**Background**

We build, install and service finishing lines for board and furniture plants. At most lines two people still lift panels from a stack to the conveyor, or back. We need a two-axis gantry panel loader that does this one panel at a time. We expect to build 40 a year.

**Goals**

- Panels: 1,700 to 2,440 mm long, 600 to 1,220 mm wide, up to 25 mm thick and 60 kg. They lie with the long side across the travel. Some are bowed, and finished faces must not be marked.
- Pick and place points up to 2.5 m apart, with the panel's top face anywhere from 250 to 1,400 mm above the floor.
- Speeds of 2 m/s level and 1 m/s upright; six panels a minute.
- Panels land within 2 mm.
- A power failure must not drop panel or machine parts. If the air fails, there must be time to set the panel down from any height.

**Constraints**

- Floor area 5.0 m along the travel by 4.1 m, doors shut; height 5.2 m; mass 1,800 kg.
- No delivered piece over 4.6 m or 500 kg.
- Supply: 400 V three-phase, 6 kW; air at 6 bar.
- Indoors, in fine wood dust, outside the spray zone. The loader stands inside the line's fence, whose gate contacts must join its stop circuit.
- Build cost: €36,000.
- The maker is a steel fabrication and machine shop. Special tooling may cost €6,000 in all. Long milling goes to one shared portal mill, charged by the setting.

The designer's answer:

**What has to move, and how hard**

1. **Load cases.** I estimate 222 kg hanging on the lift, panel included, and 415 kg moving along the bridge. Braking from 2 m/s within 330 mm means 6 m/s². The worst case is a runaway into an end stop: ½ × 415 × 2² = 830 J. The travel motor's rotor, 70 mm across and turning at 3,000 rpm, adds about 80 J.

**Holding one panel, wide or narrow**

2. **Foam vacuum bars.** Forks can't get under a panel that lies on a stack. Separate suction cups would need moving for each width. Two foam-faced bars, 1,100 mm long and 1,400 mm apart, need no setting. Their outer edges are 1,530 mm apart, so the 1,700 mm panel covers both.

3. **Small orifices limit the leak.** Each bar has 60 cells of 866 mm² behind 0.6 mm orifices. A full panel is held with 120 × 866 × 0.06 = 6,200 N. A 600 mm panel covers 32 cells a bar; at -40 kPa that gives 64 × 866 × 0.04 = 2,200 N. Stopping a 60 kg panel on its way down, from 1 m/s within 85 mm, needs 60 × (9.8 + 5.9) = 940 N. Braking along the travel needs 60 × 6 = 360 N of friction from the 2,200 - 590 N left, a coefficient of 0.22; to be tested.

4. **Ejectors in the bars.** A pump would need a wide vacuum hose down the lift. An ejector in each bar needs one 8 mm air hose for the head, and serves the cost aim. The price is air consumption.

5. **Bars that float.** Each bar hangs on two sprung stems with rod ends. It can rise 25 mm and lean a little, to meet a bowed panel.

**Reaching low under a 5.2 m roof**

6. **One rigid ram.** A telescopic lift would save height but adds guides and a second stage. A single ram of 2,660 mm tops out at 4,704 mm, so the hall allows it. It is a folded 4 mm channel closed by an 8 mm back. Its front is a lattice and its sides are slotted, because the lift motor carries this weight all day.

7. **Lift drive.** A counterweight would add mass to the travel, so there is none. Rack and pinion give 200 mm a turn, a pinion radius of 31.8 mm. Holding takes 222 × 9.81 × 0.0318 = 69 N m. The 9.6 N m motor through 10:1 gives 96 N m before losses, and 3,000 rpm gives 1 m/s. Peak force is 5,800 N, or 185 N m, against the reducer's 240. The motor's spring brake holds 20 × 10 = 200 N m.

8. **Lift guides.** With the ram down, the hanging 222 kg are centred about 1.6 m below the middle of four size 25 blocks, 500 mm apart in height. Braking along the bridge turns them with 222 × 6 × 1.6 = 2.1 kN m. That is 2.1 / 0.5 / 2, plus a quarter of the side force: 2.4 kN a block. The pinion's offset pull adds 0.7 kN. The blocks are rated at 26.5 kN. A full crash, at 17,300 / 415 = 42 m/s², makes it about 17 kN; whether the blocks' M6 screws keep them from shifting then is to be worked out.

**A bridge that doesn't twist**

9. **Closed tube.** The ram hangs 280 mm in front of the bridge's middle. An open I-beam of this size would be hundreds of times softer in free torsion. A 200 x 250 x 8 tube sags 4,070 × 3,820³ / (48 × 210,000 × 64×10⁶) = 0.35 mm. Its twist moves the foam about 0.4 mm at the lowest reach.

10. **Travel drive.** A toothed belt over this length would stretch under braking, so this axis also has a rack. The 6.4 N m motor through 5:1 gives 32 N m, or 950 N after losses. The peak of 2,850 N covers (415 + 40) × 6 = 2,730 N, with the rotor counted as 40 kg and losses helping to brake, and loads the reducer with 91 N m. The size 30 blocks see about 4 kN of their 38.7 kN.

11. **Two portals and a bolted bridge.** One welded frame would break the delivery limits. Each portal is welded from 200 x 200 x 6 tube with closed knees. The bridge sits on each with eight M16 screws and a dowel. Mild steel tube beats aluminium beams on cost, and the mass limit allows it.

**Stopping a runaway**

12. **Three safeguards.** A slow-down flag comes first. A limit switch trips 12 mm past the stroke's end. A hydraulic absorber is met 30 mm past it on the lift, but only 2 mm past it on the travel, where room is short. The travel's absorber is rated at 950 J. The carriage and its load push the bridge with 830 / 0.048 = 17.3 kN. A rear leg takes about 5.3 kN of that at 2,505 mm: 13.3 kN m, or 46 MPa at its root. Its anchors see 13.3 / 0.32 / 2 = 21 kN each, to be checked against the buyer's floor. 

13. **Lift lock.** For work on the lift's drive, an M24 screw of class 10.9 pins the ram at one of three heights. If the drive pushed at its peak, the screw would reach (2,180 + 5,800) × 56 / 824 = 542 MPa, against a yield of 940 MPa. Class 8.8, with 660 MPa, would leave too little.

**Air, cables and dust**

14. **One trunk, one thin drop.** Cables and air run up the cabinet leg, through the side beam and along a tray into the travel's chain. The upright chain carries only an 8 mm hose and a 5 mm cable, since a hub on the head gathers its sensors and valves.

15. **Failure of supply.** The ejector valves are open without current. A 5 l receiver on the head, 160 mm across, feeds the ejectors if the air fails; then flaps shut the vacuum in. If the mains fails, a 24 V buffer in the cabinet keeps the control and the lift's brake live for 4 s, while the lift sets the panel down, powered by its own descent.

16. **Dust.** A cover shields the front of the carriage, the rail blocks have wipers, and felt gears oil both pinions. The cabinet breathes through filter mats and is sealed round its leg.

**Making it**

- **Tube and flat bar:** sawn square, mitred or bevelled, and drilled where needed.
- **Plate and sheet:** laser-cut. Where two bends meet, the blank's corner is cut away; on the door it is then welded shut. The only special tool is the extrusion die for the gripper bars: 80 a year use 87 m of profile.
- **Rail and rack seats:** pads are welded on with 5 mm to spare, and milled after stress relief with a locating shoulder. All the bridge's pads face front or up, so one portal-mill setting does them.
- **Carriage:** seats for blocks and drives are pockets 3 mm deep, milled after welding.
- **Head:** slotted aluminium profile, sawn, drilled and tapped; holders and clevises are milled.
- **Bought:** guides, racks, pinions, reducers, motors, absorbers, chains, ejectors, valves and switchgear.

**Putting it together and keeping it running**

1. Weld portals, bridge, carriage, ram and cabinet; mill and paint.
2. Fit the lift drive and ram to the carriage; build head and cabinet.
3. On site, stand and level the portals, lay the bridge on, and shift the portals to suit. Dowel, bolt, then anchor. Until then props must hold each portal, whose levelling screws stand only 220 mm apart along the travel.
4. Fit rails, rack and buffers, then the carriage and its drive. Set the mesh with the jack screw and close the guard.
5. Hang the head, fit chains, cables and cabinet, test stop and brake, and fit the cover.

Grease nipples can be reached with the cover on. Foam is changed together with its suction plate. A lower lift block can be changed only with the carriage off.

**Check against the brief**

- Panel sizes and 60 kg: met by calculation for lifting; sideways grip, and grip on raw board, to be tested.
- Bowed panels and marking: to be tested.
- 2.5 m between points: met, 2,800 mm.
- Heights 250 to 1,400 mm: met; the foam reaches 190 to 1,690 mm.
- 2 and 1 m/s: met by motor speed and ratio, outside the slow-down zones (the last 400 mm of the travel and 100 mm of the lift at each end).
- Six a minute: about 9 s for the longest moves, with 1.5 s allowed for grip and release. For this the control lets the slow-down zones limit speed toward the ends and not away from them; to be tested.
- Landing within 2 mm: to be tested.
- Power failure: missed between stack and conveyor. The brake holds 2.9 times the load; the held vacuum is to be tested. With a narrow panel, 28 open cells let 70 l/min into a bar of 5 l: seconds after the plant's air is gone, the panel drops. So the lift sets it down first: 0.3 s to stop the travel and 1.7 s to lower make 2.0 s, against the 24 V buffer's 4 s. But the foam stops 190 mm above the floor, so rests must stand between stack and conveyor; their places and heights are to be worked out from the line's layout. The descent, and a landing half on the stack, are to be tested.
- Air failure: missed between stack and conveyor, where the panel needs the same rests. A full lowering takes 1.7 s, or 2.0 s if the travel must stop first. A 3 l receiver would store air for an estimated 2 s, which is thin; the 5 l one gives 2 × 5 / 3 = 3.3 s. To be tested.
- Floor: met, 4,465 x 3,714 mm. Height: met, 4,704 mm.
- Mass: 1,430 kg by a first estimate, about 1,600 kg when the pieces are added up. Both are within 1,800 kg; to be weighed.
- Delivery: met by calculation; the bridge is 4,120 mm long and a portal about 410 kg.
- Supply: 5 kW of motors plus controls, within 6 kW by rating. Short peaks, when both axes accelerate at speed, would go above it, so the control curbs the drives to keep the whole draw within 6 kW; to be tested. What this adds to the 9 s is to be worked out. Air at 6 bar: met.
- Dust: to be tested.
- Fence: met; its gate contacts can join the two-channel stop, and an M20 gland low in the back panel gives their cable a sealed way into the cabinet.
- Cost: not costed. Steel tube, catalogue drives and ejectors serve it. Tooling: one die, not costed. Both sums are due before release.

Weak spots I accept, unless a change is named:

- The lift has a single brake, so the protection of anyone under the head is missed. It needs a second spring brake, released by current, that grips the ram itself; force, room and cost are to be worked out.
- After a full travel crash the cover stops about 2 mm short of a side beam. Welded portals can stray by that much, so this stays open: the tolerances are to be added up, and the cover narrowed if they don't fit.
- A travel drive still pushing at its peak would add 137 J and overload the absorber, so the control cuts its torque at the limit switch, which trips 10 mm into the absorber's stroke. With the rotor's 80 J only 40 J are to spare, or 40 / 2,850 = 14 mm of push, so the cut would have to come within the next 4 mm, or 2 ms at 2 m/s. The switch reports over the fieldbus, which is too slow to count on. So the travel needs absorbers for at least 830 + 80 + 137 = 1,047 J; their type, room and force are to be worked out, and the cut is to be tested.

The model that follows doesn't have the rests, the second brake and the stronger travel absorbers yet. All three hold up its release.

design.py (build123d, millimetres) builds the pieces and their assembly, and ends with product, the parts list, where each made piece names the folder of its shop programs. Its other words: bodies: what moves as one, the first standing still; joins: how the copies of a body hold; joints: a tree, each at 0 in the pose drawn; stops: copies that meet at the end of a range; loops: pins that close a linkage; couples: gears, screws, belts and cables; springs: their two ends; cables: drawn only; order: each copy with the way it comes from, and how far; show: about six seconds of the product at work; stands: false if it is held, hung or bolted down; mounted: what a wall, door or bench holds; along: threaded on before the wire is fixed; bends: pressed aside as the other moves; carries: the load of its use; yearly: how many are made in a year; spec: the ratings, loads, sizes and flows of such a product; drives: what moves each axis; tools: tool points with their payload; unit: two parts of one bought reducer or screw. Part 1 of 5:

FILE: design.py
"""Two-axis gantry panel loader with two foam vacuum bars."""

import math
from functools import cache
from typing import NamedTuple

from build123d import *


def grid(dx, dy, x=0, y=0):
    """Four places on a rectangle of dx by dy about (x, y)."""
    return [(x + i * dx / 2, y + j * dy / 2) for i in (-1, 1) for j in (-1, 1)]


SIDES = (-1, 1)
PITCH = {4: 0.7, 5: 0.8, 6: 1, 8: 1.25, 10: 1.5, 12: 1.75, 16: 2, 24: 3}  # ISO 261
TAP_DRILL = {4: 3.3, 5: 4.2, 6: 5, 8: 6.8, 10: 8.5, 12: 10.2, 16: 14, 24: 21}
CLEAR = {4: 4.5, 5: 5.5, 6: 6.6, 8: 9, 10: 11, 16: 17.5}  # ISO 273
WASHER = {6: (6.4, 12, 1.6), 8: (8.4, 16, 1.6), 10: (10.5, 20, 2), 16: (17, 30, 3)}  # ISO 7089
THICK_WASHER = {8: (8.4, 23, 4), 12: (13, 35, 5)}  # DIN 6340
THIN_NUT_16 = 8  # ISO 4035
COUNTERSINK = 2.24  # diameters, ISO 10642
G14, G14_PITCH = 13.16, 1.337  # pipe thread G1/4, ISO 228
EDGE_BREAK = 0.3  # taken off cut metal edges that a hand meets

# Portals
SPAN_X, SPAN_Y, PORTAL_H = 3820, 3250, 2350
TUBE, TUBE_R = 200, 12
TUBE_WALL = 6
BEAM_L, BEAM_CAP_T = 3500, 6
BEAM_Z = PORTAL_H - TUBE / 2
FOOT, FOOT_T = 400, 20
ANCHOR_D, ANCHORS = 22, grid(320, 320)  # for M20 floor anchors
LEVELLERS = grid(220, 320)
TOOLING_HOLES = [(s * 75, 0) for s in SIDES]  # hold foot plate and leg head on the mill; they end up inside the leg
GUSSET_W, GUSSET_H, GUSSET_T, GUSSET_NOSE = 90, 250, 10, 10
LEG_HEAD_IN, LEG_HEAD_OUT, LEG_HEAD_T = 420, (BEAM_L - SPAN_Y) / 2 + BEAM_CAP_T, 20
LEG_L = PORTAL_H - TUBE - LEG_HEAD_T - FOOT_T
KNEE_L, KNEE_H = 265, 200
KNEE_ANGLE = math.degrees(math.atan2(KNEE_H, KNEE_L))
KNEE_DEPTH = KNEE_L * math.sin(math.radians(KNEE_ANGLE))
KNEE_VENT = 6  # for welding
PULL_HOLE = 89
HAND_HOLE, CABLE_HOLE = 111, 76
LEG_EARTH_Z, LEG_CABLE_Z, LEG_AIR_Z, AIR_HOLE = 600, 800, 1100, 20

# Bridge
BRIDGE_L, BRIDGE_D, BRIDGE_H, BRIDGE_Y = 4100, 200, 250, 365
BRIDGE_WALL = 8
SEAT_IN, SEAT_T, SHOE_T = 420, 20, 10
SEAT_BACK = 150  # the seat's flange behind the bridge
HAND_HOLE_X = 45  # outward of the leg
INNER_BOLTS = grid(54, 54, HAND_HOLE_X)
FLANGE_BOLTS = [(x, 127) for x in (-380, -230, -70, 70)]
TAP_RELIEF = 20  # holes in the side beam, so that the seat is tapped right through
DOWEL_D, DOWEL_SLIP, DOWELS = 12, 12.05, [(0, 127)]  # one a portal, driven through the shoe before the feet are anchored
BRIDGE_LOW = PORTAL_H + SEAT_T + SHOE_T
BRIDGE_Z, BRIDGE_TOP, BRIDGE_FRONT = BRIDGE_LOW + BRIDGE_H / 2, BRIDGE_LOW + BRIDGE_H, BRIDGE_Y - BRIDGE_D / 2
BRIDGE_END_H, BRIDGE_END_T = 280, 10
PAD_T, RAIL_GAUGE = 15, 195
PAD_STOCK, DATUM_H = 5, 4  # milled off each seat after welding; the shoulder that a rail or rack is pushed against
RAIL_PAD = (-25, 15)  # its edges, from the rail's middle
RACK_PAD, RACK_PAD_T, RACK_X, RACK_Y = (-12, 18), 10, -240, 292  # its edges are measured from the rack's back
TRAY_L, TRAY_W, TRAY_H, TRAY_T, TRAY_HEM = 1500, 120, 50, 2.5, 12
TRAY_LENGTHS, TRAY_X, TRAY_Y = 2, -300, 580  # the lengths meet on the middle arm
TRAY_ARM_L, TRAY_ARM_W, TRAY_ARM_T, TRAY_ARMS, TRAY_ARM_PITCH = 270, 60, 6, 5, 550
RESISTOR_L, RESISTOR_W, RESISTOR_X, RESISTOR_Z, RESISTOR_SCREWS = 400, 60, 1700, 2540, (-210, 210)  # in free air behind the bridge


class Guide(NamedTuple):
    """A profile rail and its block, to ISO 12090-1."""

    length: float
    width: float
    height: float
    waist: float
    pitch: float
    screw: int
    hole: float
    head: float
    sink: float
    top: float
    gap: float
    block_w: float
    block_l: float
    steel_l: float
    bolts: float
    deep: float

    @property
    def holes(self):
        count = int((self.length - 20) // self.pitch) + 1
        return [(k - (count - 1) / 2) * self.pitch for k in range(count)]


GUIDE_30 = Guide(4080, 28, 26, 20.5, 80, 8, 9, 14, 12, 45, 6, 60, 97.4, 70, 40, 10)
GUIDE_25 = Guide(2380, 23, 22, 16.6, 60, 6, 7, 11, 9, 40, 5.5, 48, 84, 58, 35, 8)
NIPPLE_DROP, NIPPLE_THREAD = 10, 8  # a block's grease port: under its top, and deep

# Strokes
CARRIAGE_X = -230
TRAVEL, LIFT_DOWN, LIFT_UP = 2800, 700, 800
# Each end of a stroke has three safeguards. From the slow-down flag on, an axis on its way out is braked to 250 mm/s, whatever its target; from full speed with
# full load that takes 330 mm on the travel and 85 on the lift. The limit switch then stops it. If the drive fails, the shock absorber takes it all.
TRAVEL_SLOW, LIFT_SLOW, LIMIT_TRIP = 400, 100, 12  # before and past the stroke's end
TRAVEL_OVERRUN, LIFT_OVERRUN = 2, 30  # free run to the absorber; the travel's has closed before the cover comes to a side beam

# Racks, pinions and drives
MODULE, TEETH, FEED, PRESSURE_ANGLE, BACKLASH = 2, 30, 200, 20, 0.12  # FEED: mm a turn
TOOTH_PITCH, PINION_R = FEED / TEETH, FEED / math.tau
HELIX = math.acos(math.pi * MODULE / TOOTH_PITCH)  # 19.53 degrees
FLANK = math.atan(math.tan(math.radians(PRESSURE_ANGLE)) / math.cos(HELIX))
RACK, TRAVEL_RACK, LIFT_RACK = 24, 3000, 2040
RACK_HOLE_PITCH, RACK_HOLE_Y, RACK_SINK = 125, 8, 7
MESH = RACK - MODULE + PINION_R  # from the rack's back to the pinion's axis
PINION_W, SHAFT_D, SHAFT_END, SHOULDER, REDUCER_FACE = 28, 32, -4, 44, 64  # from the middle of the teeth
KEY_L, KEY_W, KEY_H, KEY_FLOOR, KEY_Z = 32, 10, 8, 11, 20  # DIN 6885
END_WASHER_D, END_WASHER_T = 40, 4
REDUCER_D, REDUCER_PILOT, REDUCER_BOLTS = 120, 90, grid(76, 76)
ANGLE_RISE, ANGLE_REACH, STRAIGHT_L = 265, 205, 200  # from the pinion to the motor's flange
MOTOR, MOTOR_CAP = 130, 90
MOTOR_PILOT, MOTOR_SHAFT, MOTOR_FLANGE = 110, 22, 12
MOTOR_BOLTS = grid(145 / math.sqrt(2), 145 / math.sqrt(2))  # servo flange 130, M8 on a circle of 145
TRAVEL_MOTOR, LIFT_MOTOR = (145, 40), (200, 90)  # lengths of the stator and of the end cap
DRIVE_PLATE_W, DRIVE_PLATE_L, DRIVE_PLATE_T, DRIVE_PLATE_R = 120, 200, 15, 8
DRIVE_BOLTS, DRIVE_BOLT_HOLE = grid(84, 164), 13  # M10 with room to set the mesh
DRIVE_WINDOW, DRIVE_POCKET = 132, (136, 212)
POCKET_DEEP, POCKET_R, POCKET_ROOM, POCKET_L, POCKET_SHIFT = 3, 6, 6, 170, 25  # seats of drives and blocks, milled after welding
FELT_TEETH, FELT_W, OILER_AXLE, OILER_INLET, OILER_STUD = 24, 20, 12, 25, 12
OILER_Y, OILER_WINDOW, OIL_WAY_Y = PINION_R * (1 + FELT_TEETH / TEETH), 72, 85
JACK_W, JACK_H, JACK_T, JACK_GAP, JACK_SCREW_L = 40, 16, 20, 14, 45

# Carriage; x is measured from its middle, z from the floor
COVER_W, COVER_H, COVER_D, COVER_CORNER, COVER_T, COVER_R, COVER_Z = 710, 620, 305, 35, 1.5, 3, 2640
COVER_NOTCH = (-270, 140, 15)  # left, right and front of the opening for ram and chain
COVER_SCREWS = (-240, 0, 240)
COVER_PLAY = 0.2  # a side
COVER_PEGS, PEG_HOLE = (-320, 320), 11  # the cover hangs on two screw heads while it is unscrewed
PLATE_W, PLATE_T = COVER_W - 2 * (COVER_T + COVER_PLAY), 20
PLATE_LOW, PLATE_TOP = COVER_Z - COVER_H / 2 + 10, COVER_Z + COVER_H / 2 - COVER_T
PLATE_LAND, PLATE_EASE = 500, 2  # beyond the cover's screws the plate's sides fall back, since the cover cannot spring at its lids
PLATE_SIDE = [(PLATE_W / 2 - PLATE_EASE, PLATE_TOP), *[(PLATE_W / 2, COVER_Z - s * PLATE_LAND / 2) for s in SIDES], (PLATE_W / 2 - PLATE_EASE, PLATE_LOW)]
PLATE_CORNERS = PLATE_SIDE + [(-x, z) for x, z in PLATE_SIDE[::-1]]
PLATE_BACK = BRIDGE_FRONT - PAD_T - GUIDE_30.top + POCKET_DEEP
PLATE_FRONT = PLATE_BACK - PLATE_T
TRAVEL_BLOCKS = grid(540, RAIL_GAUGE, 0, BRIDGE_Z)
LIFT_GAUGE = 160
LIFT_BLOCKS = grid(LIFT_GAUGE, 500, 0, 2645)
# The upper travel blocks and the right lift blocks bear on a wall of their pockets; the others have room on both sides
TRAVEL_POCKETS = [(x + math.copysign(POCKET_SHIFT, x), z - POCKET_ROOM / 2 * (z > BRIDGE_Z), POCKET_L, GUIDE_30.block_w + POCKET_ROOM * (1 if z > BRIDGE_Z else 2)) for x, z in TRAVEL_BLOCKS]
LIFT_POCKETS = [(x - POCKET_ROOM / 2 * (x > 0), z + math.copysign(POCKET_SHIFT, z - COVER_Z), GUIDE_25.block_w + POCKET_ROOM * (1 if x > 0 else 2), POCKET_L) for x, z in LIFT_BLOCKS]
PLATE_WAY, PLATE_WAY_AT = 51, (-199, 2822)  # for the head's hose and cable
WINDOWS = [(s * 235, BRIDGE_Z, 170, 80) for s in SIDES]
SLING_HOLE, SLING_HOLES = 30, [(s * 300, 2890) for s in SIDES]  # for the crane
SHELF_FROM, SHELF_TO, SHELF_D, SHELF_T = -345, 60, 295, 15
RIB_W, RIB_H, RIB_T, RIBS = 195, 100, 10, (-325, -115)
GUARD_W, GUARD_H, GUARD_T, GUARD_Y, GUARD_GAP = 190, 48, 3, 445, 5
GUARD_FRONT_H, GUARD_FLANGE, GUARD_SCREWS = 37, 35, [(s * 60, 22) for s in SIDES]  # the front ends halfway up the rack's back
GUARD_D = GUARD_Y - RACK_Y + GUARD_GAP
HOOD_W, HOOD_H, HOOD_T, HOOD_FOOT, HOOD_SCREWS = 212, 81, 1.5, 24, [(20, s * 120) for s in SIDES]
HOOD_LEFT, HOOD_RIGHT, HOOD_LIP, HOOD_TONGUES = -26, 66, -55, (-57, -52)  # from the pinion's axis
HOOD_GAP = 3
BUFFER_D, BUFFER_L, BUFFER_NOSE, BUFFER_HOLDER_T, BUFFER_HOLDER_R = 50, 40, 12, 20, 10
BUFFER_X, BUFFER_AXIS, BUFFER_ZS = 1480, 27, (2542, 2490)  # its seat from the bridge's middle; its axis from the bridge's front, and from the floor
BUFFER_STUD, BUFFER_STUD_L = 10, 18
STOP_L, STOP_W, STOP_H = 60, 40, 45  # on the ram's back
ABSORBER_D, ABSORBER_PITCH, ABSORBER_L, ABSORBER_STROKE = 33, 1.5, 125, 48  # the loaded travel brings 830 J at 2 m/s, the lift 370 J at 1 m/s
ABSORBER_ROD, ABSORBER_HEAD, ABSORBER_HEAD_L, ABSORBER_OUT, LOCK_RING_D, LOCK_RING_T = 10, 25, 16, 30, 40, 6.5
ABSORBER_TIP = ABSORBER_OUT + ABSORBER_STROKE + ABSORBER_HEAD_L  # from the face of its lug
LUG_L, LUG_W, LUG_H, LUG_AXIS, LUG_HOLE = 40, 50, 45, 23, 34
TRAVEL_LUG_W, TRAVEL_LUG_H, TRAVEL_LUG_AXIS = 45, 52, BRIDGE_FRONT - BUFFER_AXIS - PLATE_BACK  # in line with its buffer
TRAVEL_TIP, LIFT_TIP = BUFFER_X - BUFFER_L - TRAVEL / 2 - TRAVEL_OVERRUN, 250  # the absorbers' heads, from the carriage's middle
LIFT_STOPS = [COVER_Z + s * (LIFT_TIP + way + LIFT_OVERRUN + STOP_L / 2) for s, way in zip(SIDES, (LIFT_UP, LIFT_DOWN))]
LOCK_AT, LOCK_D, LOCK_HOLE, LOCK_LIFTS, LOCK_OUT = (40, 2810), 24, 26, (-500, 0, 500), 42  # a screw of class 10.9 pins the ram at these heights for work on its drive
FLAG_L, SLOW_FLAG_L, FLAG_W, FLAG_T, SENSOR_L, SENSOR_GAP = 180, 460, 20, 8, 75, 2
TRAVEL_SENSORS = [(-50, 443), (-85, 421), (-35, 399)]  # in the shelf: left limit, right limit, slow-down
LIFT_SENSORS = [(-40, 2860), (-40, 2730), (40, 2740)]  # in the plate: lower limit, upper limit, slow-down
BOX_L, BOX_W, BOX_H, BOX_SINK, BOX_AT = 150, 55, 25, 8, (-22, 360)
BOX_SCREWS, BOX_PORTS, BOX_INLET = [(-67, -19), (67, 19)], [(x, y) for y in (-13, 13) for x in (-36, -8, 20, 48)], (-62, 5)
PLUG_H = 35
LUBRICATOR_AT = (15, 445)
MANIFOLD_AT, MANIFOLD_H, MANIFOLD_PORT, PRESSURE_SWITCH_H = (-150, 380), 50, 30, 40  # on the shelf
BRACKET_T = 5
POST_LOW, POST_STEP, POST_TOP, POST_SCREWS = 2890, 2985, 3050, [(30, 2915), (60, 2915)]
ARM_X, ARM_W, ARM_SCREWS = -105, 70, [(-18, 468), (18, 468)]

# Ram; z is measured from the floor, as it stands
RAM_W, RAM_D, RAM_L, RAM_LOW = 200, 105, 2660, 1240
RAM_T, RAM_BACK_T = 4, 8
LIFT_RAIL_Y = PLATE_FRONT + POCKET_DEEP - GUIDE_25.top
RAM_REAR = LIFT_RAIL_Y - PAD_T
RAM_FRONT, RAM_Y = RAM_REAR - RAM_BACK_T - RAM_D, 85
LATTICE_W, LATTICE_H, LATTICE_PITCH, LATTICE_Z, LATTICE_COUNT, LATTICE_R = 150, 300, 242, 1535, 10, 4
SLOT_L, SLOT_W, SLOT_Y, SLOT_Z, SLOT_PITCH, SLOT_COUNT = 290, 45, 70, 1590, 385, 6
LIFT_RAIL_Z, LIFT_RACK_X, LIFT_RACK_Z = 2610, 105, 2780
LIFT_RAIL_PAD, LIFT_RACK_PAD = (-17, 13), (-17, 43)  # their edges, outward from the rail's middle
RACK_STEP = LIFT_RACK_X - LIFT_GAUGE / 2
RAM_FOOT_W, RAM_FOOT_D, RAM_FOOT_T = 330, 260, 12
FOOT_WAY = 44  # for hose and cable
RAM_GUSSET_W, RAM_GUSSET_H, RAM_GUSSET_T, RAM_GUSSET_X = 65, 105, 6, 85
CHAIN_PAD_L, CHAIN_PAD_W, CHAIN_PAD_T = 80, 40, 6
CHAIN_GUIDE_ZS, CHAIN_GUIDE_H, CHAIN_GUIDE_L, CHAIN_GUIDE_PLAY = (2150, 2850, 3550), 40, 85, 2  # behind the lift's chain

TRAVEL_PINION = (-240, RACK_Y + MESH, BRIDGE_TOP + RACK_PAD_T + RACK / 2)
LIFT_PINION = (LIFT_RACK_X + MESH, PLATE_FRONT + POCKET_DEEP - REDUCER_FACE, 2750)
SHELF_TOP = TRAVEL_PINION[2] + REDUCER_FACE - DRIVE_PLATE_T + POCKET_DEEP
SHELF_POCKET, PLATE_POCKET = (*TRAVEL_PINION[:2], *DRIVE_POCKET), (*LIFT_PINION[::2], *DRIVE_POCKET)

# Head; x and y are measured from the ram's middle
PROFILE_W, PROFILE_H, PROFILE_R = 40, 80, 3
GROOVE = [(4, 0), (4, 4.5), (10, 4.5), (10, 7), (4.8, 12.2)]  # half width and depth: slot 8 of the 40 series
LIP = GROOVE[1][1]
LONG_L, LONG_X, END_Y, MIDDLE_Y = 1590, 195, 750, 110
CROSS_L, CROSS_YS = 2 * LONG_X - PROFILE_W, (-END_Y, -MIDDLE_Y, MIDDLE_Y, END_Y)
CORES = (-PROFILE_W / 2, PROFILE_W / 2)
CROSS_HOLE, CORE_THREAD = 8.5, 20
FRAME_TOP = RAM_LOW - RAM_FOOT_T
FRAME_Z, FRAME_LOW = FRAME_TOP - PROFILE_H / 2, FRAME_TOP - PROFILE_H
HEAD_BOLTS = grid(280, 2 * MIDDLE_Y) + grid(100, 2 * MIDDLE_Y)
CHAIN_LANE = 12  # hose and cable lie so far from the lift chain's middle
HEAD_BOX_X = 20
RECEIVER_D, RECEIVER_L, RECEIVER_FOOT, RECEIVER_SCREWS = 160, 280, 5, [(s * 155, z) for s, z in zip(SIDES, CORES)]  # behind the ram's foot
RECEIVER_PORT_DROP, RECEIVER_PORT_FACE, CHECK_VALVE_L = 82, 35, 36
END_PLATE_T = 8
STEM_X, STEM_Y = 260, 700
HOLDER, HOLDER_R, HOLDER_FLANGE = 46, 8, 15
BUSH_BORE, BUSH_D, BUSH_L, BUSH_FLANGE, BUSH_T = 20, 26, 25, 32, 3  # ISO 2795, outside s7 in a seat H7
FLOAT = 25
STEM_D, STEM_COLLAR, STEM_LOWER, STEM_UPPER = 19.95, 22, 36, 23
LOWER_THREAD, UPPER_THREAD, RUN_OUT = 16, 12, 3  # each thread runs out inside its washer, which the full shank centres
SPRING_SEAT = (17, 40, 6)  # DIN 7349
SPRING_D = 30
SPRING_WIRE, SPRING_COILS, SPRING_FREE = 3, 8, 82
CLEVIS_L, CLEVIS_W, CLEVIS_BASE, CLEVIS_OUT, CLEVIS_GAP, CLEVIS_PIN, CLEVIS_R = 70, 96, 8, 40, 21.2, 33, 15
PIN_HOLE, PIN_D, PIN_HEAD, PIN_HEAD_T, PIN_GRIP, PIN_L = 16, 15.96, 22, 3, 40.2, 45
CLIP_GROOVE, CLIP_SLOT = 12, 1.35  # DIN 6799
BAR_L, BAR_W, BAR_H, BAR_TOP, BAR_CAP_T = 1100, 130, 50, 965, 6
GASKET_T, GASKET_SET = 1.5, 1.2  # as cut, and squeezed
BAR_WALL, BAR_LAND, BAR_RIM, BAR_GROOVE_Y = 4, 8, 12, 35
CLEVIS_BOLTS = [(0, s * BAR_GROOVE_Y) for s in SIDES]
BAR_BODY_L, BAR_LOW = BAR_L - 2 * (BAR_CAP_T + GASKET_SET), BAR_TOP - BAR_H
EYE_BALL, EYE_REACH = 28.58, 64  # rod end M16, ISO 12240-4
SPRING_Z = BAR_TOP + CLEVIS_PIN + EYE_REACH + THIN_NUT_16 + SPRING_SEAT[2]
SPRING_L, STEM_L = FRAME_LOW - BUSH_T - SPRING_Z, FRAME_TOP + BUSH_T - SPRING_Z
BAR_CAP_SCREWS = grid(116, 36, 0, BAR_H / 2)
SUCTION_T, FOAM_T = 4, 20
SUCTION_SCREWS = [((k - 3.5) * 144, y) for k in range(8) for y in (-58.5, 58.5)]
CELL_W, CELL_L, CELL_GRID, FOAM_NOTCH = 25, 40, (35, 50, 30, 2), 10
ORIFICE_D, ORIFICE_MOUTH, ORIFICE_SINK = 0.6, 2.5, 3
FOAM_Z = BAR_LOW - GASKET_SET - SUCTION_T - FOAM_T
PORTS = [s * STEM_X + 47 for s in SIDES]  # the vacuum switch's line and the ejector's air
BLOW_OFF_X = -PORTS[0]
EJECTOR_SCREWS, EXHAUST_X, EXHAUST_D = (345, 395), 435, 20
EJECTOR_ENDS, EJECTOR_W, EJECTOR_THREAD = (PORTS[1] - 20, EXHAUST_X + 20), 38, 13
VALVE_X, VALVE_H, VALVE_SCREWS = 85, 24, (-20, 20)
VALVE_PORTS = SUPPLY_PORT, BLOW_OFF_PORT, EJECTOR_PORT = (-11, 0, 11)
MAST_Y, FINGER_Z, FINGER_L, FINGER_W, FINGER_T, FINGER_ANGLE = -770, 1300, 75, 24, 6, 55
SLEEVE_D, SLEEVE_WALL, SLEEVE_L = 16, 3.5, FINGER_Z - FRAME_TOP

# Cabinet; x and z are measured from its middle, y from the leg's rear face
CABINET_W, CABINET_H, CABINET_D, CABINET_X, CABINET_Z = 580, 1290, 325, 2065, 1120
CABINET_Y, LEG_X = (TUBE - SPAN_Y) / 2, SPAN_X / 2 - CABINET_X
SHEET, PANEL_T, RETURN, LEG_PLAY = 1.5, 2, 25, 2
DOOR_W, DOOR_H, DOOR_D, DOOR_GAP = 520, 1230, 20, 3
OPENING_W, OPENING_H = DOOR_W + 2 * DOOR_GAP, DOOR_H + 2 * DOOR_GAP
JAMB, JAMB_T, SEAL_T, SEAL_W = 30, 3, 12, 22
PIVOT, PIVOT_HOLE = (11 - DOOR_W / 2, 8 - CABINET_D), 6.3
DOOR_SWING, STAY_W, STAY_T, STAY_Z, STAY_BRACKET_L, STAY_PIN_Y = 105, 20, 3, -578, 60, 18.5
STAY_HEELS = [(PIVOT[0] + 150, SHEET - CABINET_D), (PIVOT[0] + 260, SHEET + JAMB - CABINET_D)]  # its brackets on door and sill
BEAD_W, BEAD_H = 6, 3  # sealant round the leg and along the back panel
SCREEN_AT, SCREEN, SCREEN_CUT, DISPLAY = (-60, 440), (220, 160), (210, 150), (155, 95)
BUTTON_X, BUTTON_ZS, BUTTON_HOLE = 115, (500, 440, 380), 22.3  # IEC 60947-5-1
LATCH_AT, LATCH_W, LATCH_H, LATCH_PEG = (200, 40), 26, 125, 90
TOWER_AT, TOWER_D, TOWER_POLE, TOWER_TIER, TOWER_RED, TOWER_CAP = (190, -90), 50, 145, 50, 67, 8
SWITCH_AT, SWITCH_SCREWS = (-240, 100), grid(48, 48)  # y and z in the left wall
BACK_SCREWS = [(s * (CABINET_W / 2 - 14), z) for s in SIDES for z in range(-600, 601, 300)]
LEG_SCREWS = [(LEG_X + s * 70, z) for s in SIDES for z in range(-570, 571, 380)]
CLINCH = {4: (5.4, 7.9), 5: (6.4, 8.7)}  # hole and body of a press nut
CLINCH_HOLE, STANDOFF_HOLE, STANDOFF_L = CLINCH[5][0], 8.7, 20
FAN_AT, FAN, FAN_T, FAN_PITCH = (160, -200), 120, 25, 105
FAN_SCREWS = grid(FAN_PITCH, FAN_PITCH, *FAN_AT)
FILTER, FILTER_T, MAT, MAT_T, OUTLETS = 125, 12, 96, 9, [(45, 520), (175, 520)]
OUTLET_SCREWS = [p for outlet in OUTLETS for p in grid(FAN_PITCH, FAN_PITCH, *outlet)]
INLET_AT, INLET_HOLE = (40, -590), 56
INLET_SCREWS = grid(60, 60, *INLET_AT)
GLAND_AT, GLAND_HOLE = (220, -590), 20.3  # for the cable of the fence's gate contacts
REGULATOR_AT = (60, LEG_AIR_Z - CABINET_Z)
REGULATOR_SCREWS = [(REGULATOR_AT[0] + s * 35, REGULATOR_AT[1] + 30) for s in SIDES]
BOARD_AT, BOARD_W, BOARD_H, BOARD_T = (110, 42), 300, 1160, 2.5  # the mounting plate
BOARD_FACE = PANEL_T - STANDOFF_L - BOARD_T
BOARD_SCREWS = [(x, z) for right, zs in ((245, (-525, 610)), (205, (-300, -14, 231))) for x in (-25, right) for z in zs]
DIN_L, DIN_X, DIN_ZS, DIN_SCREWS = 240, 90, (507, 307, 107, -373), (-105, 105)
DUCT, DUCT_H, DUCT_PITCH, DUCT_L, DUCT_X, DUCT_ZS = 40, 60, 20, 250, 95, (577, 417, 197, 17, -443)
RISER_L, RISER_X, RISER_Z = 1060, 240, 67  # the upright duct
DUCT_SCREWS, RISER_SCREWS = (-100, 100), (-480, 0, 480)
SERVO_W, SERVO_H, SERVO_D, SERVO_XS, SERVO_Z = 85, 210, 190, (115, 20), -148  # travel, lift
SUPPLY_BUFFER_W, SUPPLY_BUFFER_D, SUPPLY_BUFFER_X = 46, 120, 192  # beside the servo drives, and as high
EAR, EAR_T = 115, 4
EARTH_AT, EARTH_SCREWS = (130, -495), (-80, 80)
DOOR_STUD, PANEL_STUD, FLOOR_STUD = (-DOOR_W / 2, 9.5, -480), (150, -590), (250, -110)

X, Y, Z = Vector(1, 0, 0), Vector(0, 1, 0), Vector(0, 0, 1)
CUT, LOW = Mode.SUBTRACT, (Align.CENTER, Align.CENTER, Align.MIN)


def frame(origin, z=Z, x=None):
    """A place at origin whose own z and x point as given."""
    if x is None:
        x = Y if abs(z.X) > 0.9 else X
    return Plane(origin, x_dir=x, z_dir=z).location


class Chain(NamedTuple):
    """A cable chain. Link k begins at pin k; link 0 is the fixed end, and its own z points out of the bend."""

    name: str
    pitch: float
    height: float
    inside: float
    bent: int  # pins in the bend
    straight: int  # links before the bend
    links: int
    hinged: tuple  # pins that turn within the stroke; the last one closes the loop
    swaying: tuple  # pins that take up the polygon effect
    ends: tuple

    @property
    def width(self):
        return self.inside + 4 * LINK_T + 2 * LINK_PLAY

    @property
    def spread(self):
        return self.pitch / math.tan(math.pi / 2 / self.bent)

    def turn(self, pin, rolled=0):
        return 180 / self.bent if 0 <= pin - self.straight - rolled < self.bent else 0

    def places(self, start):
        out = [start]
        for pin in range(1, self.links):
            out.append(out[-1] * Pos(self.pitch, 0, 0) * Rot(0, self.turn(pin), 0))
        return out

    def body(self, link):
        if link >= self.hinged[-1]:
            return self.ends[1]
        return f"{self.name} link {max(p for p in self.hinged if p <= link)}" if link else self.ends[0]


LINK_T, LINK_PLAY, CHAIN_FOOT, CHAIN_SCREWS = 4, 0.25, 4, (-25, 25)
LIFT_CHAIN = Chain("lift", 46, 35, 100, 4, 24, 86, (1, *range(15, 38)), (1, 15), ("carriage", "ram"))
TRAVEL_CHAIN = Chain("travel", 62.5, 50, 75, 5, 16, 33, tuple(range(1, 33)), (1, 27), ("frame", "carriage"))
LIFT_CHAIN_Z = 3000
LIFT_CHAIN_X = -RAM_W / 2 - CHAIN_PAD_T - CHAIN_FOOT - LIFT_CHAIN.height / 2 - LIFT_CHAIN.spread
POST_X = LIFT_CHAIN_X - LIFT_CHAIN.height / 2 - CHAIN_FOOT - BRACKET_T
DROP_X = LIFT_CHAIN_X + LIFT_CHAIN.spread
CHAIN_PAD_Z = LIFT_CHAIN_Z + (2 * LIFT_CHAIN.straight + LIFT_CHAIN.bent - LIFT_CHAIN.links - 0.5) * LIFT_CHAIN.pitch
TRAVEL_CHAIN_Z = BRIDGE_LOW + TRAY_T + CHAIN_FOOT + TRAVEL_CHAIN.height / 2
TRAVEL_CHAIN_X = CARRIAGE_X + ARM_X + (2 * TRAVEL_CHAIN.straight + TRAVEL_CHAIN.bent - TRAVEL_CHAIN.links - 0.5) * TRAVEL_CHAIN.pitch
ARM_DROP = SHELF_TOP - (TRAVEL_CHAIN_Z + TRAVEL_CHAIN.spread + TRAVEL_CHAIN.height / 2 + CHAIN_FOOT)
LANES = {"travel power": (-30, 11), "travel encoder": (-19, 7), "lift power": (-7, 12), "lift encoder": (5, 7), "bus": (15, 9), "air": (28, 12)}  # place and diameter
BUNDLE = {"travel power": (8, -14), "travel encoder": (-8, -14), "lift power": (-18, 0), "lift encoder": (3, 0), "resistor": (16, 0), "bus": (-6, 14), "air": (8, 14)}  # y and x in the leg
RESISTOR_CABLE = 7
HEAD_CABLE, HEAD_HOSE = 5, 8  # in the lift's chain, which bends them to 11 and 7 diameters


# Features that many pieces share


def block(x, y, z, mode=Mode.ADD):
    """A box; each size is a width about 0, or (from, to)."""
    spans = [sorted(s) if isinstance(s, tuple) else (-s / 2, s / 2) for s in (x, y, z)]
    with Locations(tuple(a for a, _ in spans)):
        Box(*(b - a for a, b in spans), align=Align.MIN, mode=mode)


def boss(d, spots, along, length, mode=Mode.ADD):
    with Locations(*[frame(p, along) for p in spots]):
        Cylinder(d / 2, length, align=LOW, mode=mode)


def drill(d, spots, along, depth):
    boss(d, spots, along, depth, CUT)


def tap(m, spots, along, depth):
    """Blind threads, drilled three pitches deeper."""
    drill(TAP_DRILL[m], spots, along, depth + 3 * PITCH[m])
    drill(m, spots, along, depth)


def pierce(d, spots):
    """Round holes in the open sketch."""
    with Locations(*spots):
        Circle(d / 2, mode=CUT)


def level(spots, z):
    return [(x, y, z) for x, y in spots]


def outline(*corners, mode=Mode.ADD):
    """A polygon in the open sketch, whichever way round its corners run."""
    area = sum(a[0] * b[1] - b[0] * a[1] for a, b in zip(corners, (*corners[1:], corners[0])))
    Polygon(*(corners if area > 0 else corners[::-1]), align=None, mode=mode)


def half_section(*corners):
    """(radius, z) corners, to revolve about z."""
    with BuildSketch(Plane.XZ) as section:
        outline(*corners)
    return section.sketch


def hexagon(flats, z=0):
    with BuildSketch(Plane.XY.offset(z)) as section:
        RegularPolygon(flats / 2, 6, major_radius=False)
    return section.sketch


def folded(path, t, r):
    """The section of a bent sheet that lies to the left of path, with inside radius r."""
    near = [Vector(p) for p in path]
    normals = [Z.cross((b - a).normalized()) for a, b in zip(near, near[1:])]
    far = [p + (a + b) * t / (1 + a.dot(b)) for p, a, b in zip(near, [normals[0], *normals], [*normals, normals[-1]])]
    with BuildSketch() as section:
        Polygon(*near, *far[::-1], align=None)
        for k in range(1, len(near) - 1):
            outer, inner = (near[k], far[k]) if normals[k - 1].cross(normals[k]).Z > 0 else (far[k], near[k])
            fillet(section.vertices().sort_by_distance(outer)[0], r + t)
            fillet(section.vertices().sort_by_distance(inner)[0], r)
    return section.sketch


def tube_section(w, h, wall):
    with BuildSketch() as section:
        RectangleRounded(w, h, TUBE_R)
        RectangleRounded(w - 2 * wall, h - 2 * wall, TUBE_R - wall, mode=CUT)
    return section.sketch


def gusset(w, h, t):
    with BuildPart() as part:
        with BuildSketch():
            outline((0, 0), (w, 0), (w, GUSSET_NOSE), (GUSSET_NOSE, h), (0, h))
        extrude(amount=t / 2, both=True)
    return part.part


def groove(*places):
    """T-slots in the open sketch; each place is the middle of a mouth that opens toward its +y."""
    with Locations(*places):
        outline(*[(w, -d) for w, d in GROOVE], *[(-w, -d) for w, d in GROOVE[::-1]], mode=CUT)


def rack_holes(length):
    count = length // RACK_HOLE_PITCH
    return [((k - (count - 1) / 2) * RACK_HOLE_PITCH, RACK_HOLE_Y) for k in range(count)]


def drive_window(x, y):
    """Room for a reducer and its oiler in the open sketch, and the threads for its plate."""
    pierce(DRIVE_WINDOW, [(x, y)])
    pierce(OILER_WINDOW, [(x, y + OILER_Y)])
    pierce(10, [(x + a, y + b) for a, b in DRIVE_BOLTS])


def pockets(plane, seats):
    """The plan of milled seats, each as (x, y, width, height)."""
    with BuildSketch(plane) as plan:
        for x, y, w, h in seats:
            with Locations((x, y)):
                RectangleRounded(w, h, POCKET_R)
    return plan.sketch


def seat_pad(length, edges, t, datum, thread_d, holes):
    """A bar along x whose seat is milled down to t, beside a shoulder that ends at y = datum."""
    with BuildPart() as pad:
        block(length, edges, (0, t))
        block(length, (edges[0], datum), (t, t + DATUM_H))
        drill(thread_d, level(holes, 0), Z, t)
    return pad.part


def rail_pad(g, edges, length):
    return seat_pad(length, edges, PAD_T, -g.width / 2, g.screw, [(x, 0) for x in g.holes if abs(x) < length / 2])


def vents(*spots):
    """Slots behind a filter mat in the open sketch."""
    with Locations(*spots), GridLocations(0, 10, 1, 9):
        SlotOverall(90, 6, mode=CUT)


# Portals


@cache
def make_foot_plate():
    with BuildPart() as plate:
        with BuildSketch():
            RectangleRounded(FOOT, FOOT, 10)
            pierce(ANCHOR_D, [*ANCHORS, (0, 0)])  # the middle one drains the leg
            pierce(16, LEVELLERS)
            pierce(CLEAR[8], TOOLING_HOLES)
        extrude(amount=FOOT_T)
    return plate.part


@cache
def make_foot_gusset():
    return gusset(GUSSET_W, GUSSET_H, GUSSET_T)


@cache
def make_leg():
    with BuildPart() as leg:
        extrude(tube_section(TUBE, TUBE, TUBE_WALL), LEG_L)
    return leg.part


@cache
def make_cabinet_leg():
    with BuildPart() as leg:
        extrude(tube_section(TUBE, TUBE, TUBE_WALL), LEG_L)
        drill(PULL_HOLE, [(TUBE / 2, 0, LEG_CABLE_Z - FOOT_T)], -X, TUBE_WALL)
        drill(AIR_HOLE, [(0, TUBE / 2, LEG_AIR_Z - FOOT_T)], -Y, TUBE_WALL)
        drill(6, [(x - LEG_X, TUBE / 2, CABINET_Z + z - FOOT_T) for x, z in LEG_SCREWS], -Y, TUBE_WALL)
        drill(6, [(TUBE / 2, 0, LEG_EARTH_Z - FOOT_T)], -X, TUBE_WALL)
    return leg.part


@cache
def make_leg_head():
    with BuildPart() as plate:
        with BuildSketch():
            with Locations(((LEG_HEAD_IN - LEG_HEAD_OUT) / 2, 0)):
                RectangleRounded(LEG_HEAD_IN + LEG_HEAD_OUT, TUBE, 3)
            pierce(HAND_HOLE, [(0, 0)])
            pierce(CLEAR[8], TOOLING_HOLES)
        extrude(amount=LEG_HEAD_T)
    return plate.part


@cache
def make_knee():
    """A wedge sawn from the legs' tube, which runs along x; its square corner is the origin."""
    angle = math.radians(KNEE_ANGLE)
    with BuildPart() as knee:
        with BuildSketch(Plane.YZ):
            with Locations((0, TUBE / 2 - KNEE_DEPTH)):
                add(tube_section(TUBE, TUBE, TUBE_WALL))
        extrude(amount=KNEE_L, both=True)
        with BuildSketch(Plane.XZ):
            outline((0, 0), (-KNEE_H * math.sin(angle), -KNEE_DEPTH), (KNEE_L * math.cos(angle), -KNEE_DEPTH))
        extrude(amount=TUBE, both=True, mode=Mode.INTERSECT)
        drill(KNEE_VENT, [(0, 0, -KNEE_DEPTH)], Z, TUBE_WALL)
    return knee.part


@cache
def make_side_beam():
    with BuildPart() as beam:
        with BuildSketch(Plane.XZ):
            add(tube_section(TUBE, TUBE, TUBE_WALL))
        extrude(amount=BEAM_L / 2, both=True)
        drill(PULL_HOLE, [(0, -SPAN_Y / 2, TUBE / 2)], -Z, TUBE_WALL)
        drill(CABLE_HOLE, [(0, -SPAN_Y / 2, -TUBE / 2)], Z, TUBE_WALL)
        drill(PULL_HOLE, [(-TUBE / 2, TRAY_Y, 0)], X, TUBE_WALL)  # way out to the tray
        drill(TAP_RELIEF, [(s * x, BRIDGE_Y + y, TUBE / 2) for x, y in INNER_BOLTS + FLANGE_BOLTS if x > 0 for s in SIDES], -Z, TUBE_WALL)
    return beam.part


@cache
def make_beam_cap():
    with BuildPart() as cap:
        with BuildSketch():
            RectangleRounded(TUBE, TUBE, TUBE_R)
        extrude(amount=BEAM_CAP_T)
    return cap.part


def seat_plate(t, bolt_hole, dowel_hole):
    with BuildPart() as plate:
        with BuildSketch():
            with Locations(((TUBE / 2 - SEAT_IN) / 2, (SEAT_BACK - BRIDGE_D / 2) / 2)):
                RectangleRounded(SEAT_IN + TUBE / 2, SEAT_BACK + BRIDGE_D / 2, 3)
            pierce(bolt_hole, INNER_BOLTS + FLANGE_BOLTS)
            pierce(dowel_hole, DOWELS)
        extrude(amount=t / 2, both=True)
    return plate.part


@cache
def make_bridge_seat():
    return seat_plate(SEAT_T, 16, DOWEL_D)


# Bridge


@cache
def make_bridge_shoe():
    return seat_plate(SHOE_T, CLEAR[16], DOWEL_SLIP)


@cache
def make_bridge_tube():
    with BuildPart() as tube:
        with BuildSketch(Plane.YZ):
            add(tube_section(BRIDGE_D, BRIDGE_H, BRIDGE_WALL))
        extrude(amount=BRIDGE_L / 2, both=True)
        drill(HAND_HOLE, [(s * (SPAN_X / 2 + HAND_HOLE_X), 0, BRIDGE_H / 2) for s in SIDES], -Z, BRIDGE_WALL)
        drill(CLEAR[16], [(s * (SPAN_X / 2 + x), y, -BRIDGE_H / 2) for s in SIDES for x, y in INNER_BOLTS], Z, BRIDGE_WALL)
        drill(6, [(RESISTOR_X + x, BRIDGE_D / 2, RESISTOR_Z - BRIDGE_Z) for x in RESISTOR_SCREWS], -Y, BRIDGE_WALL)
    return tube.part


@cache
def make_bridge_end():
    with BuildPart() as plate:
        with BuildSketch():
            RectangleRounded(BRIDGE_D, BRIDGE_END_H, TUBE_R)
        extrude(amount=BRIDGE_END_T)
    return plate.part


@cache
def make_rail_pad():
    return rail_pad(GUIDE_30, RAIL_PAD, GUIDE_30.length)


@cache
def make_rack_pad():
    return seat_pad(TRAVEL_RACK, RACK_PAD, RACK_PAD_T, 0, 6, rack_holes(TRAVEL_RACK))


@cache
def make_tray_arm():
    with BuildPart() as arm:
        with BuildSketch():
            Rectangle(TRAY_ARM_W, TRAY_ARM_L)
        extrude(amount=TRAY_ARM_T)
    return arm.part


@cache
def make_chain_tray():
    """One length, with its rims hemmed outward. The right one's holes take the chain's fixed end."""
    w, r = TRAY_W / 2, TRAY_T / 2
    rim = TRAY_H - r - TRAY_T
    with BuildSketch() as hems:
        with Locations((w + r, rim)):
            Circle(r + TRAY_T)
            Circle(r, mode=CUT)
            Rectangle(TRAY_W, TRAY_H, align=(Align.CENTER, Align.MAX), mode=CUT)
        with Locations((w + 2 * r, rim)):
            Rectangle(TRAY_T, TRAY_HEM, align=(Align.MIN, Align.MAX))
        mirror(about=Plane.YZ)
    with BuildPart() as tray:
        with BuildSketch(Plane.YZ):
            add(folded([(-w, rim), (-w, 0), (w, 0), (w, rim)], TRAY_T, TRAY_T))
            add(hems.sketch)
        extrude(amount=TRAY_L / 2, both=True)
        drill(CLEAR[6], [(TRAVEL_CHAIN_X - TRAVEL_CHAIN.pitch / 2 - TRAY_X - TRAY_L / 2, y, 0) for y in CHAIN_SCREWS], Z, TRAY_T)
    return tray.part


def flag(length):
    with BuildPart() as bar:
        with BuildSketch():
            Rectangle(length, FLAG_W)
        extrude(amount=FLAG_T)
    return bar.part


@cache
def make_switch_flag():
    return flag(FLAG_L)


@cache
def make_slow_flag():
    return flag(SLOW_FLAG_L)


def buffer_holder_blank():
    with BuildPart() as holder:
        with BuildSketch():
            Circle(BUFFER_D / 2)
            Rectangle(BUFFER_AXIS, BUFFER_D, align=(Align.MAX, Align.CENTER))
        extrude(amount=BUFFER_HOLDER_T)
    return holder.part


@cache
def make_buffer_holder():
    """Is welded to the bridge by its -x side; the buffer seats on z = 0, and the back is rounded."""
    with BuildPart() as holder:
        add(buffer_holder_blank())
        fillet(holder.edges().group_by(Axis.Z)[-1].sort_by(Axis.X)[1:], BUFFER_HOLDER_R)
        Hole(BUFFER_STUD / 2)
    return holder.part


@cache
def make_stop_block():
    with BuildPart() as stop:
        with BuildSketch():
            Rectangle(STOP_L, STOP_W)
        extrude(amount=STOP_H)
    return stop.part


# Carriage


PLATE_REAR, SHELF_UNDER = (Plane(origin=(0, -y, 0), x_dir=X, z_dir=Z) for y in (COVER_Z, PLATE_BACK))


def carriage_blank():
    with BuildPart() as plate:
        with BuildSketch(PLATE_REAR) as plan:
            outline(*PLATE_CORNERS)
            fillet(plan.vertices().filter_by(lambda v: abs(v.X) < (PLATE_W - PLATE_EASE) / 2), 5)
            for x, z, w, h in WINDOWS:
                with Locations((x, z)):
                    RectangleRounded(w, h, 20, mode=CUT)
            pierce(PLATE_WAY, [PLATE_WAY_AT])
            pierce(SLING_HOLE, SLING_HOLES)
            drive_window(LIFT_PINION[0], LIFT_PINION[2])
            for guide, blocks in ((GUIDE_30, TRAVEL_BLOCKS), (GUIDE_25, LIFT_BLOCKS)):
                pierce(CLEAR[guide.screw], [p for middle in blocks for p in grid(guide.bolts, guide.bolts, *middle)])
            pierce(6, [(LIFT_PINION[0] + x, LIFT_PINION[2] + z) for x, z in HOOD_SCREWS])
            pierce(12, LIFT_SENSORS)  # M12 x 1
            pierce(LOCK_D, [LOCK_AT])
            pierce(8, [(POST_X + x, z) for x, z in POST_SCREWS])
        extrude(amount=PLATE_T)
        for s in SIDES:
            tap(6, [(s * PLATE_W / 2, y, PLATE_T / 2) for y in COVER_SCREWS], X * -s, 14)
        tap(6, [(x, PLATE_TOP - COVER_Z, PLATE_T / 2) for x in COVER_PEGS], -Y, 12)
    return plate.part


@cache
def make_carriage_plate():
    """Lies on its rear face; its y is the product's z."""
    with BuildPart() as plate:
        add(carriage_blank())
        extrude(pockets(PLATE_REAR, TRAVEL_POCKETS), POCKET_DEEP, mode=CUT)
        extrude(pockets(PLATE_REAR.offset(PLATE_T), [*LIFT_POCKETS, PLATE_POCKET]), -POCKET_DEEP, mode=CUT)
    return plate.part


def shelf_blank():
    with BuildPart() as shelf:
        with BuildSketch(SHELF_UNDER):
            with Locations(((SHELF_FROM + SHELF_TO) / 2, PLATE_BACK + SHELF_D / 2)):
                RectangleRounded(SHELF_TO - SHELF_FROM, SHELF_D, 3)
            drive_window(*TRAVEL_PINION[:2])
            pierce(12, TRAVEL_SENSORS)  # M12 x 1
            pierce(8, [*[(ARM_X + x, y) for x, y in ARM_SCREWS], LUBRICATOR_AT, MANIFOLD_AT])
            pierce(4, [(BOX_AT[0] + x, BOX_AT[1] + y) for x, y in BOX_SCREWS])
            pierce(CLEAR[6], [(TRAVEL_PINION[0] + x, GUARD_Y + y) for x, y in GUARD_SCREWS])
        extrude(amount=SHELF_T)
    return shelf.part


@cache
def make_shelf():
    with BuildPart() as shelf:
        add(shelf_blank())
        extrude(pockets(SHELF_UNDER.offset(SHELF_T), [SHELF_POCKET]), -POCKET_DEEP, mode=CUT)
    return shelf.part


@cache
def make_shelf_rib():
    return gusset(RIB_W, RIB_H, RIB_T)


@cache
def make_pinion_guard():
    """Is screwed under the shelf once the travel's mesh is set, and is notched over the rack; the origin is on the top edge of its rear face."""
    w, bend = GUARD_W / 2, 2 * GUARD_T + 0.5
    with BuildPart() as guard:
        extrude(folded([(w, -GUARD_D), (w, 0), (-w, 0), (-w, -GUARD_D)], GUARD_T, GUARD_T), -GUARD_H)
        block(GUARD_W, (-GUARD_D, RACK_Y + RACK + GUARD_GAP - GUARD_Y), (-GUARD_H, TRAVEL_PINION[2] + RACK / 2 + GUARD_GAP - SHELF_TOP + SHELF_T), CUT)
        block(GUARD_W, (-bend, 0), (-bend, 0), CUT)
        with BuildSketch(Plane.YZ):
            add(folded([(GUARD_FLANGE, 0), (-GUARD_T, 0), (-GUARD_T, -GUARD_H)], GUARD_T, GUARD_T))
        extrude(amount=w - bend, both=True)
        drill(6, level(GUARD_SCREWS, 0), -Z, GUARD_T)
    return guard.part


@cache
def make_guard_front():
    with BuildPart() as strip:
        with BuildSketch():
            Rectangle(GUARD_W, GUARD_FRONT_H)
        extrude(amount=GUARD_T)
    return strip.part


@cache
def make_pinion_hood():
    """Stands on the carriage plate over the lift's pinion; its lip reaches over the rack, and two tongues behind the ram."""
    w, brim, bend = HOOD_W / 2, HOOD_W / 2 + HOOD_FOOT, 2 * HOOD_T + 0.5
    with BuildPart() as hood:
        with BuildSketch(Plane.YZ.offset(HOOD_LEFT)):
            add(folded([(brim, HOOD_T), (w, HOOD_T), (w, HOOD_H), (-w, HOOD_H), (-w, HOOD_T), (-brim, HOOD_T)], HOOD_T, HOOD_T))
        extrude(amount=HOOD_RIGHT - bend - HOOD_LEFT)
        with BuildSketch(Plane.XZ):
            add(folded([(HOOD_RIGHT, JACK_H + HOOD_GAP), (HOOD_RIGHT, HOOD_H), (HOOD_LIP, HOOD_H)], HOOD_T, HOOD_T))
        extrude(amount=w - bend, both=True)
        for s, tip in zip(SIDES, HOOD_TONGUES):
            block((tip, HOOD_LEFT), (s * (w - HOOD_T), s * w), (bend, PLATE_FRONT - LIFT_RAIL_Y - HOOD_GAP))
        drill(CLEAR[6], level(HOOD_SCREWS, 0), Z, HOOD_T)
    return hood.part


def absorber_lug(w, h, axis):
    """Is welded to the carriage plate by its -y side; the origin is on the absorber's axis, in the face toward the stop."""
    with BuildPart() as lug:
        block(w, (-axis, h - axis), (-LUG_L, 0))
        Hole(LUG_HOLE / 2)
    return lug.part


@cache
def make_absorber_lug():
    return absorber_lug(LUG_W, LUG_H, LUG_AXIS)


@cache
def make_travel_lug():
    return absorber_lug(TRAVEL_LUG_W, TRAVEL_LUG_H, TRAVEL_LUG_AXIS)


@cache
def make_jack_block():
    with BuildPart() as jack:
        with BuildSketch():
            Rectangle(JACK_W, JACK_H)
            pierce(8, [(0, 0)])
        extrude(amount=JACK_T)
    return jack.part


@cache
def make_drive_plate():
    with BuildPart() as plate:
        with BuildSketch():
            RectangleRounded(DRIVE_PLATE_W, DRIVE_PLATE_L, DRIVE_PLATE_R)
            pierce(REDUCER_PILOT, [(0, 0)])  # H7
        extrude(amount=DRIVE_PLATE_T)
        chamfer(plate.faces().sort_by(Axis.Z)[-1].edges(), 0.5)
        for d, spots in ((CLEAR[8], [*REDUCER_BOLTS, (0, OIL_WAY_Y)]), (8, [(0, OILER_Y)]), (DRIVE_BOLT_HOLE, DRIVE_BOLTS)):
            with Locations(*spots):
                Hole(d / 2)
    return plate.part


@cache
def make_pinion_washer():
    with BuildPart() as washer:
        with BuildSketch():
            Circle(END_WASHER_D / 2)
        extrude(amount=END_WASHER_T)
        chamfer(washer.edges().group_by(Axis.Z)[-1], 0.5)
        Hole(CLEAR[10] / 2)
    return washer.part


@cache
def make_chain_arm():
    """Carries the moving end of the travel's chain; the origin is on the shelf's rear top edge."""
    edge = PLATE_BACK + SHELF_D
    with BuildPart() as arm:
        with BuildSketch(Plane.YZ):
            add(folded([(-48, 0), (5, 0), (5, -ARM_DROP), (TRAY_Y - edge + 45, -ARM_DROP)], BRACKET_T, BRACKET_T))
        extrude(amount=ARM_W / 2, both=True)
        drill(CLEAR[8], [(x, y - edge, 0) for x, y in ARM_SCREWS], Z, BRACKET_T)
        drill(CLEAR[6], [(0, TRAY_Y - edge + y, -ARM_DROP) for y in CHAIN_SCREWS], Z, BRACKET_T)
    return arm.part

@cache
def make_chain_post():
    """Carries the fixed end of the lift's chain above the cover; y is measured from the carriage plate's rear face."""
    reach = RAM_Y - PLATE_BACK
    with BuildPart() as post:
        extrude(folded([(76, BRACKET_T), (0, BRACKET_T), (0, reach - 50)], BRACKET_T, BRACKET_T), POST_TOP - POST_LOW)
        block((0, 14), (reach - 50, BRACKET_T), (0, POST_STEP - POST_LOW), CUT)
        drill(CLEAR[8], [(x, 0, z - POST_LOW) for x, z in POST_SCREWS], Y, BRACKET_T)
        drill(CLEAR[6], [(0, reach + y, LIFT_CHAIN_Z + LIFT_CHAIN.pitch / 2 - POST_LOW) for y in CHAIN_SCREWS], X, BRACKET_T)
    return post.part


def cover_path(inset=0):
    """The cover's plan, with y measured from the carriage plate's rear face."""
    w, d, c = COVER_W / 2 - inset, COVER_D - inset, COVER_CORNER - inset * (2 - math.sqrt(2))
    return [(-w, 0), (-w, c - d), (c - w, -d), (w - c, -d), (w, c - d), (w, 0)]


@cache
def make_cover():
    with BuildPart() as cover:
        extrude(folded(cover_path(), COVER_T, COVER_R), COVER_H / 2, both=True)
        drill(CLEAR[6], [(-COVER_W / 2, -PLATE_T / 2, z) for z in COVER_SCREWS], X, COVER_W)
    return cover.part


@cache
def make_cover_lid():
    """Closes the cover above and below, round the ram and its chain."""
    left, right, front = COVER_NOTCH
    with BuildPart() as lid:
        with BuildSketch() as plan:
            outline(*cover_path(COVER_T))
            fillet(plan.vertices().filter_by(lambda v: v.Y < -1), COVER_R)
            with Locations(((left + right) / 2, 0)):
                RectangleRounded(right - left, 2 * (PLATE_BACK - front), 10, mode=CUT)
            pierce(PEG_HOLE, [(x, -PLATE_T / 2) for x in COVER_PEGS])
        extrude(amount=COVER_T)
    return lid.part


# Ram


def lattice():
    """Triangles that point left and right in turn; the lowest is a half."""
    with BuildSketch() as openings:
        for k in range(LATTICE_COUNT):
            tip, z = (-1) ** (k + 1) * LATTICE_W / 2, LATTICE_Z - RAM_LOW + k * LATTICE_PITCH
            outline((tip, z), (-tip, z + LATTICE_H / 2), (-tip, z - LATTICE_H / 2 if k else z))
        fillet(openings.vertices(), LATTICE_R)
    return openings.sketch


@cache
def make_ram_channel():
    """y is measured from its front."""
    with BuildPart() as channel:
        extrude(folded([(-RAM_W / 2, RAM_D), (-RAM_W / 2, 0), (RAM_W / 2, 0), (RAM_W / 2, RAM_D)], RAM_T, RAM_T), RAM_L)
        with BuildSketch(Plane.XZ):
            add(lattice())
        extrude(amount=-RAM_T, mode=CUT)
        with BuildSketch(Plane.YZ):
            with Locations(*[(SLOT_Y - RAM_FRONT, SLOT_Z - RAM_LOW + k * SLOT_PITCH) for k in range(SLOT_COUNT)]):
                RectangleRounded(SLOT_W, SLOT_L, 10)
        extrude(amount=RAM_W / 2, both=True, mode=CUT)
        drill(CLEAR[8], [(-RAM_W / 2, RAM_Y - RAM_FRONT + y, CHAIN_PAD_Z - RAM_LOW) for y in CHAIN_SCREWS], X, RAM_T)
    return channel.part


@cache
def make_ram_back():
    """Lies on its rear face; its y is the product's z."""
    with BuildPart() as back:
        with BuildSketch():
            Rectangle(RAM_W, RAM_L, align=(Align.CENTER, Align.MIN))
            pierce(LOCK_HOLE, [(LOCK_AT[0], LOCK_AT[1] - lift - RAM_LOW) for lift in LOCK_LIFTS])
        extrude(amount=RAM_BACK_T)
    return back.part


@cache
def make_lift_rail_pad():
    return rail_pad(GUIDE_25, LIFT_RAIL_PAD, GUIDE_25.length)
